**Kick-off memo: magnetic separation stand for one 50 mL tube**

Protein and nucleic acid labs bind their product to magnetic beads in 50 mL conical tubes. They need a bench stand that holds one capped tube and draws the beads to its wall, so that the liquid can be pipetted off. It has to work without mains or batteries. We plan for 2,000 a year.

**Tube**
- Body 29.3 mm across, some makes up to 30 mm; the standard tube hole is 30.4 mm.
- 115 mm long with its cap, with a 15 mm cone down to an 8 mm tip. Caps go up to 35 x 13 mm.

**Use**
- Fills of 10 to 50 mL. From 50 mL, 99% of 2.8 micron beads collected within 10 minutes.
- The cone stays free of beads for the pipette.
- A front view at least 20 mm wide, from the 50 mL level down into the cone.
- The tube goes in and out with one hand, with under 2 N beyond its weight, and does not wander while someone pipettes.
- The capped tube stands at least 10 mm above the stand.

**Bench**
- Footprint at most 90 x 80 mm, and less is welcome. At most 450 g empty.
- Upright with a full tube on a 15 degree slope, whichever way it faces.
- With the base held, the top takes 20 N from a steadying hand in any direction.
- Instruments stand beside and behind it: at most 2 mT at 25 mm from the sides and back.
- Room and cold-room use, 4 to 40 °C. Wiped with mild detergent or briefly with 70% ethanol. Spills must not reach the magnets.

**Making**

We are a small plastics moulder. A mould may have one slide at most, and assembly is by hand with simple jigs.

The designer's answer:

**What the brief asks for**

The magnets must sit close to the tube over its whole filled length, yet the front must stay open. A full tube weighs about 63 g, so it can seat itself as long as nothing grips it. The hard load is the steadying hand: 20 N at the top of a tower about 100 mm tall.

**Decisions**

1. **Two magnets, one on each side.** A single magnet makes the farthest bead cross the full 27.3 mm bore. Two facing magnets halve that to 13.7 mm and leave the front free. Unlike poles face each other, so the field runs across the tube.

2. **Magnet height follows the liquid.** With a 1 mm tube wall, 50 mL stands about 94.4 mm above the tip. An 80 x 12 x 4 mm N52 block placed from 14.5 to 94.5 mm covers the liquid above the 15 mm cone. The cone is left to the pipette, so this stand does not suit fills under about 5 mL.

3. **A thin liner forms the well.** A moulded well nearly 99 mm deep needs draft. At 0.5 degree it is 0.86 mm wider on each side at the top, and a 1.25 mm moulded wall adds more. Poles parallel to the tube would then stand about 3 mm from a 29.3 mm tube. A 0.5 mm ABS sheet bent to a U needs no draft. With 0.3 mm of play behind it, each pole stands 1.35 mm from that tube and 1 mm from a 30 mm one. I estimate 0.33 T at the inner wall, still to be tested.

4. **A steel U returns the flux.** Bare magnets would spread their field over the neighbouring instruments. A 2.5 mm low-carbon steel yoke runs behind the tube and backs both magnets. I estimate 0.12 T midway between the poles. Over the yoke's 24.5 mm inside depth, its back then carries about 0.12 x 24.5 / 2.5 = 1.2 T, below the 2 T or so where steel saturates. The legs carry more near the magnets' rear edges and may saturate there, so the stray field has to be measured. The yoke weighs about 173 g, the heaviest piece.

5. **The tube leans back on its seat.** The 30.4 mm seat leaves 1.1 mm of play round a 29.3 mm tube. A clip would take it up but adds force and wear. Leaning the tower back 5 degrees lays the tube against the rear of the seat. The tip rests in a 70 degree cone, which sets its height. Against a pipette the lean alone is too weak.

6. **A window narrower than the tube.** It is 25.5 mm wide at the sill and about 27 mm at the top, so a 29.3 mm tube cannot fall out forward. The top plate's mouth is 26 mm wide.

7. **Spills have a way out.** The well's floor falls 1 degree toward the window, and a 2.5 mm drain opens in the tip seat. The drain drips into a 15 x 6 mm channel that runs to the front of the base, past a tapered key on the tower with 1 to 2 mm free on each side. The liner is bonded round the floor, to the front wall and into the top plate, to close off the magnets.

8. **The tower is screwed down over a kerb.** The steadying hand gives 20 N x 103 mm = 2,060 N mm. A bonded foot would take that as peel. Instead, a wedge-shaped kerb on the deck fits inside the tower's skirt, carries its floor and sets the lean. Four screws from below enter posts in the tower. Pushed forward, the rear pair alone carries 2,060 / (2 x 17.7) = 58 N each, about 1 MPa of shear round 6.2 mm of full thread.

9. **A small base with ballast.** The yoke and magnets sit high. A 74 g steel plate low in the base brings the full stand's centre of mass from about 73 mm down to 63 mm, and the tipping moment rises from about 116 to 134 N mm. The slope alone does not need it. A 90 x 80 mm base without ballast would resist about as well, but covers 30% more bench than 79 x 70 mm. The base also has a 54 x 13.5 mm rear notch and two shallow deck recesses.

**Making**

- **Tower:** injection-moulded ABS, 1.8 mm walls, 0.5 degree draft. One core from above forms the inside, and the single slide forms the window.
- **Top plate and both base halves:** injection-moulded ABS, straight pull. The base has 2.2 mm walls and 1.25 mm ribs. The clearance holes for the leaning tower screws are upright and only their head seats tilt, so no slide is needed.
- **Liner:** ABS sheet, cut flat and bent hot over a form.
- **Yoke and ballast:** DC01 steel from one 2.5 mm sheet, laser-cut and zinc plated; the yoke is bent. 2,000 a year does not carry a press die.
- **Bought:** two magnets, eight 2.9 x 13 mm thread-forming screws of one kind, four 8 x 1.5 mm rubber feet, one 10 mm self-adhesive pacemaker sign.

**Assembly**

1. Bond the liner into the open tower round a 30.4 mm plug.
2. In a jig, glue the magnets to the yoke's legs. One north-face dimple shows and the other lies against the steel.
3. Lower the yoke onto epoxy on the tower's floor, where two posts centre it.
4. Bond on the top plate, whose spigot centres the yoke's top. Draw the plug.
5. Set the tower over the kerb and drive four screws from below.
6. Lay the ballast in the lower base, close the base with four screws and stick on the feet and the sign.
7. Try a capped tube, measure the field and check that the stand does not rock.

**Check against the brief**

- **No mains or batteries:** met.
- **Tube and cap sizes:** met. A 30 mm body has 0.4 mm of play in the 30.4 mm hole, and a 35 x 13 mm cap clears the plate by 3 mm.
- **99% of beads in 10 minutes:** to be tested; I estimate 7.
- **10 to 50 mL:** to be tested at the low end, where only about 12 mm of liquid stands beside the poles.
- **Cone free of beads:** to be tested. The poles start 0.5 mm below its top.
- **View 20 mm wide:** met, 25.5 mm at the narrowest. Only the last 2 mm of the tip is hidden.
- **Under 2 N beyond the tube's weight:** to be tested with the springs below. Without them nothing grips the tube, and the lean presses it back with only about 0.05 N.
- **No wandering:** missed. Even a lighter forward push at the rim can move the tube about 1.7 mm at the top plate, where the open mouth adds to the 1.1 mm of play, and a pipette easily gives that. Before release, two light springs beside the top plate's mouth, not yet in the model that follows, must hold it back against a pipette and pass the 2 N limit with tubes of 29.3 and 30 mm; they will wear. Their shape, stiffness and fixing still have to be worked out.
- **Cap 10 mm proud:** met, 16 mm.
- **Footprint:** met, 79 x 70 mm of the 90 x 80 mm allowed; the leaning tower stays inside it.
- **Mass:** met, 390 g against at most 450 g.
- **15 degree slope:** met. The front feet reach 30 mm ahead of the centre of mass, and atan(30/63) is about 25 degrees, the worst direction.
- **20 N at the top:** to be tested. The side walls alone would see about 3 MPa; the screwed joint and the top plate's bond need a pull test.
- **2 mT at 25 mm:** to be tested. I estimate 1.3 mT off the middle of a side, and more toward its front edge. The values at that edge and behind the stand still have to be worked out before release; if either passes 2 mT, the yoke needs thicker steel or legs that reach further forward.
- **4 to 40 °C:** met by ABS and by magnets rated to 80 °C.
- **Wiping:** to be tested with ethanol at the screwed bosses and on the sign.
- **Spills kept from the magnets:** to be tested, since it rests on the glue lines.
- **One slide, hand assembly, 2,000 a year:** met. Only the tower's mould has a slide, assembly takes a plug and a jig, and the volume is about 8 stands a working day.

**Trade-offs and open points**

- With the base free, about 1 N forward at the top tips the stand (134 N mm / 133 mm). This stays open: the buyer must be asked whether users will hold the base while they pipette. If not, it needs more ballast or depth.
- The open front leaks field, by estimate about 90 mT on the window's lips. Steel tools and people with implants must keep away from it. As the view must stay open, the pacemaker sign ISO 7010-P007 stands on the front of the lower base, to one side of the channel so that spills don't run over it. At 10 mm across it nearly fills the flat height there. No stand ships without it and, in the instructions, the distance at which the field, once measured, falls to 0.5 mT.
- The beads gather at the sides, so a square-on view shows only the front edge of each band.
- The two rear base-screw holes open into the deck recesses and can hold a little liquid.
- The stand cannot be autoclaved or soaked, and the bonded tower cannot be reopened.

design.py (build123d, millimetres) builds the pieces and their assembly, and ends with product, the parts list, where each made piece names the folder of its shop programs. Its other words: bodies: what moves as one, the first standing still; joins: how the copies of a body hold; joints: a tree, each at 0 in the pose drawn; holds_by: the pair that keeps a setting, or hand, or load; loose: taken away before the rest moves; stops: copies that meet at the end of a range; order: each copy with the way it comes from, and how far; show: about six seconds of the product at work; comes_out: pulls right out; tube: a soft hose that may be pinched shut; prop: only held or worked on; carries: the load of its use; yearly: how many are made in a year; spec: the ratings, loads, sizes and flows of such a product; fills: oil, gas, sand, potting or vacuum in a vessel, not drawn.

FILE: design.py
from math import cos, radians, sin, tan

from build123d import *


# Tube 50, the standard 50 mL conical tube, and its cap: the user's ware
TUBE_D, TUBE_L, CONE_L, TIP_D, TUBE_WALL = 29.3, 115, 15, 8, 1  # without the body's slight taper
CAP_D, CAP_H, CAP_TOP = 31.5, 12, 1.2  # a slim make; the usual cap of 35 x 13 also clears the top plate
NECK_D, NECK_L = 28.5, 12
NECK_BORE, NECK_PITCH, THREAD_L = 24.5, 4, 7
RIM_Z = TUBE_L - CAP_TOP
FLARE = (TUBE_D - TIP_D) / 2 / CONE_L

# Base
BASE_W, BASE_D, BASE_R = 79, 70, 6
LOWER_H, UPPER_H, EDGE_R, SEAM_BREAK = 12, 11, 2, 0.3
NOTCH_W, NOTCH_D, NOTCH_R, EAR_R = 54, 13.5, 1, 3.5
CHANNEL_W, CHANNEL_H, CHANNEL_R, CHANNEL_BLEND = 15, 6, 3, 0.8
CHANNEL_END = -6
RECESS_W, RECESS_D, RECESS_H, RECESS_X = 14, 7, 0.5, 29
WALL, RIB, RIB_H, ROOT_R, BASE_DRAFT = 2.2, 1.25, 7, 0.5, 1
LIP, LIP_H, PLAY = 1, 1.5, 0.2
PAD_D, PAD_H, PAD_SINK, PAD_X, PAD_Y = 8, 1.5, 0.5, 33, 29
PADS = [(x, y) for y in (-PAD_Y, PAD_Y) for x in (-PAD_X, PAD_X)]
SIGN_D, SIGN_T, SIGN_X = 10, 0.15, 20  # beside the channel, clear of its drips
SEAM_Z = PAD_H - PAD_SINK + LOWER_H
DECK_Z = SEAM_Z + UPPER_H

# Thread-forming screws 2.9 x 13, and their bosses
SCREW_D, SCREW_L, POINT_L, HEAD_D, HEAD_H = 2.9, 13, 2.3, 5.5, 2.4
PILOT_D, CLEAR_D, BOSS_D, WELL_D, WELL_WALL = 2.35, 3.4, 6, 6.2, 1.3
GRIP = 4.5  # from each head to its boss
PILOT_L = SCREW_L - GRIP + 1
SCREW_X, REAR_SCREW_Y = 31.5, 10.5
FRONT_SCREW_Y = -18.5
BASE_SCREWS = [(x, y) for y in (FRONT_SCREW_Y, REAR_SCREW_Y) for x in (-SCREW_X, SCREW_X)]

# Tower: its origin is where the tube's axis meets its underside
TOWER_W, TOWER_D, TOWER_H, TOWER_R = 50, 32.5, 104, 2  # at the underside; it widens upward with the draft
FRONT, HEEL_Y, LEAN = 11.5, 9.5, 5
BACK = TOWER_D - FRONT
MID_Y = TOWER_D / 2 - FRONT
WINDOW_W, SILL_H, BLEND = 25.5, 7.5, 0.6
KEY_W, KEY_TIP, KEY_FRONT = 14.6, 8.4, -7
SKIN, FLOOR_Z, DRAFT, GLUE = 1.8, 5, 0.5, 0.05
SKIRT_H = FLOOR_Z - SKIN
SLOPE = tan(radians(DRAFT))
TOP_T, TOP_R, OVERHANG, MOUTH_W, LEAD_IN = 2, 2, 1, 26, 0.7
SPIGOT_H = 5

# The tube's well: a liner without draft, over a floor that falls toward the window
BORE_D = 30.4  # tube 50 hole
LINER_T, LINER_R, FLANGE_X = 0.5, 1, 22
LINER_H = TOWER_H - FLOOR_Z - PLAY
TIP_Z = 7
SEAT_Z, DRAIN_D, FALL = 4.5, 2.5, 1
WELL_FLOOR = Plane(Pos(0, -FRONT, SILL_H) * Rot(LEAN + FALL, 0, 0))

# Magnets, from the tube's cone to its 50 mL level, their yoke, and the ballast
MAGNET_L, MAGNET_W, MAGNET_T, MAGNET_Z = 80, 12, 4, 21.5
STEEL_T, STEEL_PLAY, YOKE_L, YOKE_FRONT = 2.5, 0.3, 97, 8.5
POLE_X = BORE_D / 2 + LINER_T + STEEL_PLAY
YOKE_X, YOKE_Y = POLE_X + MAGNET_T, POLE_X
BALLAST_W, BALLAST_D = (size - 2 * (WALL + STEEL_PLAY) for size in (BASE_W, BASE_D - NOTCH_D))
BALLAST_Y, BALLAST_R, BALLAST_HOLE = -NOTCH_D / 2, 4, 4

# The tower on the base
FRONT_POST, POST_TOP, HEAD_SEAT_D, KERB_R = (12.5, 0.5), 10, 8, 3
REAR_POST = [inside - STEEL_PLAY - BOSS_D / 2 for inside in (YOKE_X, YOKE_Y)]
POSTS = [(side * x, y) for x, y in (FRONT_POST, REAR_POST) for side in (-1, 1)]
LONG_RIBS = [side * (REAR_POST[0] + HEAD_SEAT_D / 2) for side in (-1, 1)]
AXIS_Y = HEEL_Y - BACK * cos(radians(LEAN))
AXIS_RISE = BACK * sin(radians(LEAN)) + PLAY
ON_DECK = Pos(0, AXIS_Y, AXIS_RISE) * Rot(-LEAN, 0, 0)
TOWER_SCREWS = [Pos(x, y, y * tan(radians(LEAN)) - AXIS_RISE - GRIP) for x, y in POSTS]

UP = (Align.CENTER, Align.CENTER, Align.MIN)
DOWN = (Align.CENTER, Align.CENTER, Align.MAX)
FORWARD = (Align.CENTER, Align.MAX)


def pin(d, z0, z1, grow=-1):
    """A drafted round, d across at z0, that narrows (or with grow=1 widens) toward z1."""
    plane = Plane((0, 0, z0), x_dir=(1, 0, 0), z_dir=(0, 0, z1 - z0))
    return Solid.make_cone(d / 2, d / 2 + grow * abs(z1 - z0) * SLOPE, abs(z1 - z0), plane)


def pilot(depth):
    """A screw's pilot hole with its lead-in."""
    return pin(PILOT_D, 0, depth) + Solid.make_cone(CLEAR_D / 2, PILOT_D / 2 - PLAY, 1.2, Plane.XY.offset(-PLAY))


def sunk(outline, depth, draft=DRAFT):
    """A drafted prism that hangs below a level outline."""
    return Solid.extrude_taper(outline, (0, 0, depth), draft).mirror(Plane(outline))


def base_block(height, inset=0):
    """The base's outline, set in by inset and drafted up from the seam."""
    with BuildPart() as block:
        with BuildSketch() as outline:
            RectangleRounded(BASE_W, BASE_D, BASE_R)
            with Locations((0, BASE_D / 2)):
                Rectangle(NOTCH_W, 2 * NOTCH_D, mode=Mode.SUBTRACT)
            for level, radius in ((0, NOTCH_R), (-1, EAR_R)):
                corners = outline.vertices().filter_by_position(Axis.X, -NOTCH_W / 2 - 1, NOTCH_W / 2 + 1)
                fillet(corners.group_by(Axis.Y)[level], radius)
            if inset:
                offset(amount=-inset)
        extrude(amount=height, taper=BASE_DRAFT)
    return block.part


def base_room(height, boss_d, long_ribs=(), boss_z=0):
    """The room inside a base half, round its screw bosses, the two cross ribs that tie them to the walls, and any long ribs."""
    ceiling = height - WALL
    with BuildPart() as room:
        add(base_block(ceiling, WALL))
        with Locations((0, FRONT_SCREW_Y, ceiling), (0, REAR_SCREW_Y, ceiling)):
            add(sunk(Face.make_rect(BASE_W, RIB), RIB_H), mode=Mode.SUBTRACT)
        for x in long_ribs:
            add(sunk(Pos(x, 0, ceiling) * Face.make_rect(RIB, BASE_D), RIB_H), mode=Mode.SUBTRACT)
        with Locations(BASE_SCREWS):
            add(pin(boss_d, boss_z, ceiling, grow=1), mode=Mode.SUBTRACT)
        fillet(room.edges().group_by(Axis.Z)[-1], ROOT_R)
    return room.part


def channel(grow=0):
    """The front channel of the upper base, or with grow the trough that encloses it."""
    with BuildPart() as cut:
        with BuildSketch(mode=Mode.PRIVATE) as outline:
            RectangleRounded(CHANNEL_W + 2 * grow, BASE_D + 2 * grow, CHANNEL_R + 1 + grow)
        with Locations((0, CHANNEL_END - BASE_D / 2, UPPER_H)):
            add(sunk(outline.face(), CHANNEL_H + grow, 2 * BASE_DRAFT))
        fillet(cut.edges().group_by(Axis.Z)[0], CHANNEL_R + grow)
    return cut.part


def kerb():
    """The wedge on the deck that the tower's floor sits on: it locates the tower and keeps spills from its screws."""
    front = (ON_DECK * Pos(0, KEY_FRONT + SKIN + PLAY, SKIRT_H)).position.Y
    back = (ON_DECK * Pos(0, BACK - SKIN - PLAY)).position.Y
    with BuildPart() as wedge:
        with BuildSketch():
            with Locations((0, (front + back) / 2)):
                outer = RectangleRounded(TOWER_W - 2 * (SKIN + PLAY), back - front, KERB_R)
            offset(outer, -RIB, mode=Mode.SUBTRACT)
            Rectangle(CHANNEL_W + 2 * (CHANNEL_BLEND + PLAY), BASE_D, align=FORWARD, mode=Mode.SUBTRACT)
        extrude(amount=RIB_H, taper=DRAFT)
        split(bisect_by=Plane(ON_DECK).offset(SKIRT_H), keep=Keep.BOTTOM)
    return wedge.part


def make_upper_base():
    ceiling = UPPER_H - WALL
    seats = [Pos(0, 0, UPPER_H) * ON_DECK * place for place in TOWER_SCREWS]
    with BuildPart() as base:
        add(base_block(UPPER_H))
        fillet(base.edges().group_by(Axis.Z)[-1], EDGE_R)
        chamfer(base.edges().group_by(Axis.Z)[0], SEAM_BREAK)
        add(channel(), mode=Mode.SUBTRACT)
        fillet(base.edges(Select.NEW), CHANNEL_BLEND)
        # Hollowed, with a rebate for the lower base's lip
        add(base_room(UPPER_H, BOSS_D, LONG_RIBS) - channel(WALL), mode=Mode.SUBTRACT)
        add(base_block(LIP_H + PLAY, WALL - LIP - PLAY) - base_block(ceiling, WALL + PLAY), mode=Mode.SUBTRACT)
        # Pilot holes; the rear pair is cored right through, into two shallow recesses
        for y, depth in ((FRONT_SCREW_Y, PILOT_L), (REAR_SCREW_Y, UPPER_H)):
            with Locations((-SCREW_X, y), (SCREW_X, y)):
                add(pilot(depth), mode=Mode.SUBTRACT)
        with BuildSketch(Plane.XY.offset(UPPER_H)):
            with Locations((-RECESS_X, REAR_SCREW_Y), (RECESS_X, REAR_SCREW_Y)):
                RectangleRounded(RECESS_W, RECESS_D, ROOT_R)
        extrude(amount=-RECESS_H, mode=Mode.SUBTRACT)
        add(Pos(0, 0, UPPER_H) * kerb())
        # Seats square to the leaning tower's screws
        for seat in seats:
            hole = Pos(seat.position.X, seat.position.Y + GRIP / 2 * sin(radians(LEAN)))
            add((hole * pin(HEAD_SEAT_D, ceiling, 0)).split(Plane(seat)))
            add(hole * pin(CLEAR_D + PLAY, UPPER_H, 0, grow=1), mode=Mode.SUBTRACT)
    return base.part


def make_lower_base():
    """Drawn bottom up, with the seam at z = 0."""
    outer, inner = (base_block(LIP_H, inset).faces().sort_by(Axis.Z)[0] for inset in (WALL - LIP, WALL))
    with BuildPart() as base:
        add(base_block(LOWER_H))
        fillet(base.edges().group_by(Axis.Z)[-1], EDGE_R / 2)
        chamfer(base.edges().group_by(Axis.Z)[0], SEAM_BREAK)
        # Hollowed, with a locating lip, screw wells that carry the ballast, and seats for the rubber feet
        add(base_room(LOWER_H, WELL_D + 2 * WELL_WALL, boss_z=STEEL_T), mode=Mode.SUBTRACT)
        extrude(outer, amount=LIP_H, taper=BASE_DRAFT)
        extrude(inner, amount=LIP_H, taper=-BASE_DRAFT, mode=Mode.SUBTRACT)
        with Locations(BASE_SCREWS):
            add([pin(WELL_D, GRIP, LOWER_H, grow=1), pin(CLEAR_D, GRIP, 0, grow=1)], mode=Mode.SUBTRACT)
        with Locations((0, 0, LOWER_H)), Locations(PADS):
            Cylinder(PAD_D / 2 + PLAY, PAD_SINK, align=DOWN, mode=Mode.SUBTRACT)
    return base.part


def make_ballast():
    with BuildPart() as ballast:
        with BuildSketch():
            with Locations((0, BALLAST_Y)):
                RectangleRounded(BALLAST_W, BALLAST_D, BALLAST_R)
            with Locations(BASE_SCREWS):
                Circle(BALLAST_HOLE / 2, mode=Mode.SUBTRACT)
        extrude(amount=STEEL_T)
    return ballast.part


def tower_outline(inset=0, z=0):
    """The tower's outline at height z, set in by inset."""
    inset -= z * SLOPE
    with BuildSketch() as outline:
        with Locations((0, MID_Y)):
            RectangleRounded(TOWER_W - 2 * inset, TOWER_D - 2 * inset, max(TOWER_R - inset, 1.5))
    return outline.face()


def tower_block(inset=0, bottom=0):
    return sunk(Pos(0, 0, TOWER_H) * tower_outline(inset, TOWER_H), TOWER_H - bottom)


def well_outline(grow=0):
    """A U round the tube that opens to the front."""
    with BuildSketch() as outline:
        Circle(BORE_D / 2 + grow)
        Rectangle(BORE_D + 2 * grow, TOWER_D, align=FORWARD)
    return outline.face()


def tower_room():
    """The inside, round the well's raised floor and the two rear posts, which centre the yoke."""
    with BuildPart() as stud:
        add(pin(BOSS_D, FLOOR_Z, POST_TOP))
        chamfer(stud.edges().sort_by(Axis.Z)[-1], 1)
    floor = Solid.extrude_taper(Pos(0, 0, FLOOR_Z) * well_outline(-GLUE), (0, 0, SILL_H), DRAFT).split(WELL_FLOOR, Keep.BOTTOM)
    with BuildPart() as room:
        add(tower_block(SKIN, FLOOR_Z))
        add(floor, mode=Mode.SUBTRACT)
        fillet(room.edges(Select.NEW).sort_by(SortBy.LENGTH)[:2], LINER_R + LINER_T)
        with Locations(POSTS[2:]):
            add(stud.part, mode=Mode.SUBTRACT)
    return room.part


def tower_underside():
    """The room inside the skirt and under the well's floor, round the tip's seat."""
    with BuildPart() as room:
        with BuildSketch():
            add(tower_outline(SKIN))
            add(well_outline(-SKIN), mode=Mode.INTERSECT)
        extrude(amount=2 * SILL_H, taper=DRAFT)
        split(bisect_by=WELL_FLOOR.offset(-SKIN), keep=Keep.BOTTOM)
        extrude(tower_outline(SKIN), amount=SKIRT_H, taper=DRAFT)
        add(tip_seat(SKIN), mode=Mode.SUBTRACT)
    return room.part


def tip_seat(grow=0):
    """The cone of 70 degrees that centres the tube's tip, or with grow the boss round it."""
    radius = TIP_D / 2 - (TIP_Z - SEAT_Z) * FLARE + grow / 2
    return Pos(0, 0, SEAT_Z - grow) * Solid.make_cone(radius, radius + SILL_H * FLARE, SILL_H)


def window(grow=0):
    with BuildPart() as cut:
        with Locations((0, -FRONT, TOWER_H)):
            add(sunk(Face.make_rect(WINDOW_W + 2 * ((TOWER_H - SILL_H) * SLOPE + grow), 3 * SKIN), TOWER_H))
        split(bisect_by=WELL_FLOOR.offset(-grow))
        fillet(cut.faces().sort_by(Axis.Z)[0].edges().sort_by(SortBy.LENGTH)[:2], BLEND + grow)
    return cut.part


def make_tower():
    deck = Plane(ON_DECK.inverse())
    depth = AXIS_RISE + CHANNEL_H + 1
    with BuildPart() as key:
        with BuildSketch(Plane.XZ):
            Polygon((-KEY_W / 2, 0), (-KEY_TIP / 2, -depth), (KEY_TIP / 2, -depth), (KEY_W / 2, 0), align=None)
            Rectangle(TOWER_W - SKIN, SILL_H, align=(Align.CENTER, Align.MIN))
        extrude(amount=FRONT)
        add(sunk(Pos(0, KEY_FRONT + SKIN / 2, SILL_H) * Face.make_rect(TOWER_W, SKIN), SILL_H + depth), mode=Mode.INTERSECT)
        split(bisect_by=deck.offset(PLAY - CHANNEL_H))
    with BuildPart() as tower:
        add(tower_block())
        fillet(tower.edges().group_by(Axis.Z)[0], BLEND)
        add(tower_underside(), mode=Mode.SUBTRACT)
        # A cross rib with the tapered key that leads the tower into the base's channel
        add(key.part)
        # Posts that take the screws
        add([(Pos(x, y) * pin(BOSS_D, SILL_H, -depth)).split(deck) for x, y in POSTS])
        # The inside, the window, and the tip's seat
        add([tower_room(), window(), tip_seat(), pin(DRAIN_D, SEAT_Z, 0, grow=1)], mode=Mode.SUBTRACT)
        with Locations(TOWER_SCREWS), Locations((0, 0, GRIP)):
            add(pilot(PILOT_L), mode=Mode.SUBTRACT)
        front = tower.faces().filter_by(GeomType.PLANE).sort_by(Axis.Y)[0]
        fillet([e for e in front.edges() if abs(e.center().X) < BORE_D / 2 and e.center().Z > 1], BLEND)
    return tower.part


def make_liner():
    """Its origin is on the tube's axis at the tower's floor; its flanges lie on the inside of the front wall."""
    wall = Plane((0, SKIN + GLUE - FRONT, -FLOOR_Z), x_dir=(1, 0, 0), z_dir=(0, 1, SLOPE))
    with BuildPart() as liner:
        Box(2 * FLANGE_X, 2 * FRONT, LINER_H, align=UP)
        split(bisect_by=wall.offset(LINER_T), keep=Keep.BOTTOM)
        extrude(well_outline(LINER_T), amount=LINER_H)
        extrude(well_outline(), amount=LINER_H, mode=Mode.SUBTRACT)
        split(bisect_by=wall)
        for x, radius in ((BORE_D / 2 + LINER_T, LINER_R), (BORE_D / 2, LINER_R + LINER_T)):
            fillet([e for e in liner.edges() if e.length > LINER_H / 2 and e.center().Y < -1 and abs(abs(e.center().X) - x) < 0.01], radius)
    return liner.part


def make_top_plate():
    grow = 2 * (TOWER_H * SLOPE + OVERHANG)
    with BuildPart() as plate:
        with BuildSketch(), Locations((0, MID_Y)):
            RectangleRounded(TOWER_W + grow, TOWER_D + grow, TOP_R)
        extrude(amount=TOP_T, taper=BASE_DRAFT)
        add([pin(BORE_D, 0, TOP_T, grow=1), sunk(Pos(0, -FRONT, TOP_T) * Face.make_rect(MOUTH_W, 2 * FRONT), TOP_T)], mode=Mode.SUBTRACT)
        fillet([e for e in plate.edges(Select.NEW) if 0.1 < e.center().Z < TOP_T - 0.1 and e.center().Y < -1], 1)
        fillet(plate.edges().group_by(Axis.Z)[-1], LEAD_IN)
        # A spigot that goes between the tower's walls and the yoke, and a lip round the liner
        with BuildSketch(mode=Mode.PRIVATE) as spigot:
            add(tower_outline(SKIN + GLUE, TOWER_H))
            RectangleRounded(*(2 * (inside + STEEL_T + STEEL_PLAY) for inside in (YOKE_X, YOKE_Y)), 1, mode=Mode.SUBTRACT)
            split(bisect_by=Plane.XZ.offset(FRONT - SKIN), keep=Keep.BOTTOM)
        with BuildSketch(mode=Mode.PRIVATE) as lip:
            add(well_outline(LINER_T + GLUE + RIB))
            add(well_outline(LINER_T + GLUE), mode=Mode.SUBTRACT)
            split(bisect_by=Plane.XZ.offset(YOKE_FRONT), keep=Keep.BOTTOM)
        for outline, depth in ((spigot, SPIGOT_H), (lip, LIP_H)):
            add(sunk(outline.face(), depth))
            chamfer(plate.edges(Select.LAST).group_by(Axis.Z)[0], SEAM_BREAK)
    return plate.part


def make_yoke():
    """Returns the flux behind the tube. Its origin is on the tube's axis at the tower's floor."""
    with BuildPart() as yoke:
        with BuildSketch():
            RectangleRounded(2 * (YOKE_X + STEEL_T), 2 * (YOKE_Y + STEEL_T), 2 * STEEL_T)
            RectangleRounded(2 * YOKE_X, 2 * YOKE_Y, STEEL_T, mode=Mode.SUBTRACT)
            split(bisect_by=Plane.XZ.offset(YOKE_FRONT), keep=Keep.BOTTOM)
        extrude(amount=YOKE_L)
    return yoke.part


def make_magnet():
    """Magnetised through its thickness; a dimple marks the north face."""
    with BuildPart() as magnet:
        Box(MAGNET_L, MAGNET_W, MAGNET_T)
        chamfer(magnet.edges().filter_by(Axis.Z), 0.5)
        with Locations((0, 0, MAGNET_T / 2)):
            Cylinder(1, 0.2, align=DOWN, mode=Mode.SUBTRACT)
    return magnet.part


def make_screw():
    with BuildPart() as screw:
        Cylinder(HEAD_D / 2, HEAD_H, align=UP)
        fillet(screw.edges().sort_by(Axis.Z)[-1], 1)
        Cylinder(SCREW_D / 2, SCREW_L - POINT_L, align=DOWN)
        with Locations((0, 0, -SCREW_L)):
            Cone(0.3, SCREW_D / 2, POINT_L, align=UP)
        with Locations((0, 0, HEAD_H)):
            for turn in (0, 90):
                Box(3, 0.7, 1.4, rotation=(0, 0, turn), align=DOWN, mode=Mode.SUBTRACT)
    return screw.part


def make_rubber_foot():
    with BuildPart() as pad:
        Cone(PAD_D / 2 - 0.65, PAD_D / 2, PAD_H, align=DOWN)
    return pad.part


def make_sign():
    """The pacemaker sign, a label with its origin on the glued face."""
    with BuildPart() as sign:
        Cylinder(SIGN_D / 2, SIGN_T, align=UP)
    return sign.part


def make_tube():
    r, neck, shoulder, w = TUBE_D / 2, NECK_D / 2, RIM_Z - NECK_L, TUBE_WALL
    with BuildPart() as tube:
        with BuildSketch(Plane.XZ) as section:
            Polygon((0, 0), (TIP_D / 2, 0), (r, CONE_L), (r, shoulder - 2), (neck, shoulder), (neck, RIM_Z),
                    (NECK_BORE / 2, RIM_Z), (NECK_BORE / 2, shoulder), (r - w, shoulder - 2), (r - w, CONE_L + 0.3),
                    (TIP_D / 2 - 0.5, w), (0, w), align=None)
            fillet([v for v in section.vertices() if v.X > 0 and v.Y < RIM_Z - 1], 2)
        revolve()
    return tube.part


def make_cap():
    """Its origin is on the tube's rim, which seals on its ceiling round a plug lip."""
    skirt = CAP_H - CAP_TOP
    with BuildPart() as cap:
        with Locations((0, 0, CAP_TOP)):
            Cylinder(CAP_D / 2, CAP_H, align=DOWN)
        fillet(cap.edges().sort_by(Axis.Z)[-1], 1.2)
        fillet(cap.edges().sort_by(Axis.Z)[0], 0.5)
        Cylinder(NECK_D / 2, skirt, align=DOWN, mode=Mode.SUBTRACT)
        with Locations((0, 0, -THREAD_L)):
            Cylinder(NECK_D / 2 + 0.4, skirt, align=DOWN, mode=Mode.SUBTRACT)
        with BuildSketch():  # the plug lip
            Circle(NECK_BORE / 2 + 0.03)
            Circle(NECK_BORE / 2 - 0.7, mode=Mode.SUBTRACT)
        extrude(amount=-2)
    return cap.part


TOWER = Pos(0, 0, DECK_Z) * ON_DECK
# Flat on the lower base's drafted front, midway between its rounded edge and the seam
SIGN = Pos(SIGN_X, -BASE_D / 2, SEAM_Z) * Rot(90 + BASE_DRAFT, 0, 0) * Pos(0, -(LOWER_H - EDGE_R / 2 + SEAM_BREAK) / 2, 0)
# Both north faces look toward +x, so that unlike poles face across the tube: one dimple shows, the other lies on the yoke
POLES = [TOWER * Pos(side * (POLE_X + MAGNET_T / 2), 0, MAGNET_Z + MAGNET_L / 2) * Rot(0, 90, 0) for side in (1, -1)]

if __name__ == "__main__":
    screw, pad, magnet = make_screw(), make_rubber_foot(), make_magnet()
    over = Rot(0, 180, 0)
    assembly = Compound(children=[
        Pos(0, 0, SEAM_Z) * make_upper_base(),  # Upper base-1
        Pos(0, 0, SEAM_Z) * over * make_lower_base(),  # Lower base-1
        Pos(0, 0, SEAM_Z - STEEL_T) * make_ballast(),  # Ballast-1
        TOWER * make_tower(),  # Tower-1
        TOWER * Pos(0, 0, FLOOR_Z) * make_liner(),  # Liner-1
        TOWER * Pos(0, 0, FLOOR_Z) * make_yoke(),  # Yoke-1
        TOWER * Pos(0, 0, TOWER_H) * make_top_plate(),  # Top plate-1
        *[place * magnet for place in POLES],  # Magnet
        *[TOWER * place * over * screw for place in TOWER_SCREWS],  # Tower screw
        *[Pos(x, y, SEAM_Z - GRIP) * over * screw for x, y in BASE_SCREWS],  # Base screw
        *[Pos(x, y, PAD_H) * pad for x, y in PADS],  # Rubber foot
        SIGN * make_sign(),  # Pacemaker sign-1
        TOWER * Pos(0, 0, TIP_Z) * make_tube(),  # Tube-1
        TOWER * Pos(0, 0, TIP_Z + RIM_Z) * make_cap(),  # Cap-1
    ])


def on_axis(z):
    return list((TOWER * Pos(0, 0, z)).position)


def copies(name, count):
    return [f"{name}-{n + 1}" for n in range(count)]


def tube_act(act, joint, curve):
    return {"act": act, "joint": joint, "from": curve[0][0], "to": curve[-1][0], "grip": "Cap-1", "at": CAP_AT, "hold": "Lower base-1",
            "by": [["Tube-1", "Tower-1"], ["Tube-1", "Top plate-1"]], "curve": curve, "source": "worked"}


def cap_act(act, curve):
    return tube_act(act, "cap", curve) | {"hold": "Tube-1", "by": [["Cap-1", "Tube-1"]], "source": "usual for 50 mL caps"}


ALONG = [0, sin(radians(LEAN)), cos(radians(LEAN))]
UNDER = [-v for v in ALONG]
STROKE = round(TOWER_H + TOP_T - TIP_Z + 1)
CAP_TURN = 360 * THREAD_L / NECK_PITCH
CAP_LOOSE = 180  # the plug lip is out of the neck
CAP_AT = on_axis(TIP_Z + TUBE_L - CAP_H / 2)

product = {
    "name": "Single-tube magnetic separation stand, 50 mL",
    "yearly": 2000,
    "pieces": {
        "Upper base": {"folder": "upper_base", "material": "ABS", "finish": "#14283c plastic"},
        "Lower base": {"folder": "lower_base", "material": "ABS", "finish": "#14283c plastic"},
        "Tower": {"folder": "tower", "material": "ABS", "finish": "white plastic"},
        "Liner": {"folder": "liner", "material": "ABS", "finish": "white plastic"},
        "Top plate": {"folder": "top_plate", "material": "ABS", "finish": "white plastic"},
        "Yoke": {"folder": "yoke", "material": "steel DC01", "finish": "zinc steel"},
        "Ballast": {"folder": "ballast", "material": "steel DC01", "finish": "zinc steel"},
        "Magnet": {"bought": "block magnet 80 x 12 x 4, N52, nickel plated, north face marked", "material": "magnet NdFeB",
                   "finish": "nickel", "grams": 29},
        "Tower screw": {"bought": "TAPPING 2.9x13", "finish": "stainless steel"},
        "Base screw": {"bought": "TAPPING 2.9x13", "finish": "stainless steel"},
        "Rubber foot": {"bought": "FOOT 8x1.5", "finish": "black rubber"},
        "Pacemaker sign": {"bought": "self-adhesive ABS label 10 mm, sign ISO 7010-P007", "material": "ABS", "finish": "white plastic",
                           "grams": 0.02},
        "Tube": {"bought": "conical centrifuge tube 50 mL", "material": "PP medical", "finish": "clear", "grams": 10, "prop": True,
                 "threads": [{"male": True, "d": NECK_D, "pitch": NECK_PITCH, "from": [0, 0, RIM_Z], "to": [0, 0, RIM_Z - THREAD_L]}]},
        "Cap": {"bought": "plug-seal screw cap for a 50 mL tube", "material": "HDPE", "finish": "#74b0d8 plastic", "grams": 3, "prop": True,
                "threads": [{"male": False, "d": NECK_D, "pitch": NECK_PITCH, "from": [0, 0, 0], "to": [0, 0, -THREAD_L]}]},
    },
    "bodies": {"stand": ["Upper base-1"], "tube": ["Tube-1"], "cap": ["Cap-1"]},
    "joins": [
        ["Top plate-1", "Tower-1", "glue"],
        ["Liner-1", "Tower-1", "glue"],
        ["Liner-1", "Top plate-1", "glue"],
        ["Yoke-1", "Tower-1", "glue"],  # bedded in epoxy on the floor, and caged by the top plate
        *[[name, "Yoke-1", "glue"] for name in copies("Magnet", 2)],  # its own pull clamps each while the glue cures
        *[[name, "Lower base-1", "glue"] for name in copies("Rubber foot", 4)],  # self-adhesive
        ["Pacemaker sign-1", "Lower base-1", "glue"],  # self-adhesive
    ],
    "joints": [
        {"name": "tube", "type": "turn-slide", "on": "stand", "moves": "tube", "at": on_axis(TIP_Z), "axis": ALONG,
         "range": [0, STROKE], "loose": True},  # turns all round; within its play it leans on the back of the seat
        {"name": "cap", "type": "screw", "on": "tube", "moves": "cap", "at": CAP_AT, "axis": ALONG,
         "pitch": NECK_PITCH, "range": [0, CAP_TURN], "comes_out": True, "holds_by": ["Cap-1", "Tube-1"]},
    ],
    "stops": [
        {"joint": "tube.slide", "at": 0, "between": ["Tube-1", "Tower-1"]},
        {"joint": "cap", "at": 0, "between": ["Cap-1", "Tube-1"]},
    ],
    "order": [
        {"put": ["Tower-1"]},
        {"put": ["Liner-1"], "from": ALONG, "travel": TOWER_H + 5},
        {"group": "poles", "steps": [{"put": ["Yoke-1"]}, {"put": copies("Magnet", 2), "from": ALONG, "travel": MAGNET_L + 5}]},
        {"put": ["@poles"], "from": ALONG, "travel": TOWER_H + 5},
        {"put": ["Top plate-1"], "from": ALONG, "travel": 15},
        {"put": ["Upper base-1"], "from": [0, 0, -1], "travel": 20},
        {"put": copies("Tower screw", 4), "from": UNDER, "travel": 25},
        {"group": "bottom", "steps": [{"put": ["Lower base-1"]}, {"put": ["Ballast-1"], "from": [0, 0, 1], "travel": 15}]},
        {"put": ["@bottom"], "from": [0, 0, -1], "travel": 20},
        {"put": copies("Base screw", 4), "from": [0, 0, -1], "travel": 25},
        {"put": copies("Rubber foot", 4), "from": [0, 0, -1], "travel": 10},
        {"put": ["Pacemaker sign-1"], "from": [0, -1, 0], "travel": 10},
        {"put": ["Tube-1"], "from": ALONG, "travel": STROKE + 5},
        {"put": ["Cap-1"], "from": ALONG, "travel": 20},
    ],
    "show": [
        {"move": {"tube.slide": STROKE}, "seconds": 1.3},
        {"move": {"tube.slide": 0}, "seconds": 1.3},
        {"move": {"tube.turn": 90}, "seconds": 0.6},
        {"move": {"tube.turn": 0}, "seconds": 0.6},
        {"move": {"cap": CAP_TURN}, "seconds": 1.1},
        {"move": {"cap": 0}, "seconds": 1.1},
    ],
    "fills": [{"in": "Tube-1", "of": "water", "litres": 0.05}],  # a suspension of magnetic beads
    "carries": [{"on": ["Top plate-1"], "newtons": 20}],  # a hand that steadies the tower
    "spec": {
        "size": [BASE_W, BASE_D, 133],
        "grams": 390,
        "mates": [["Top plate-1", "tube 50 hole"], ["Liner-1", "tube 50 hole"]],
        "wetted": ["Tube-1", "Cap-1"],
        "meets": ["water", "ethanol"],
        "range_c": [4, 40],
        # The cap is loosened and tightened with the tube in the hand; in the stand a fingertip through the window holds the tube
        "acts": [
            {"act": "lift", "grip": "Upper base-1", "at": [BASE_W / 2, 0, SEAM_Z + 4], "by": ["weight"],
             "curve": [[0, 3.8], [50, 3.8]], "source": "worked"},
            cap_act("screw cap open", [[0, 250], [30, 70], [CAP_LOOSE, 10]]),
            tube_act("tube into hole", "tube.slide", [[STROKE, -0.6], [0, -0.6]]),
            tube_act("twist tube", "tube.turn", [[0, 1.5], [90, 1.5]]),
            cap_act("spin the loose cap off", [[CAP_LOOSE, 10], [CAP_TURN, 5]]),
            cap_act("spin the loose cap on", [[CAP_TURN, 5], [CAP_LOOSE, 10]]),
            tube_act("tube from hole", "tube.slide", [[0, 0.65], [STROKE, 0.6]]),
            cap_act("screw cap close", [[CAP_LOOSE, 10], [30, 70], [0, 500]]),
        ],
    },
}
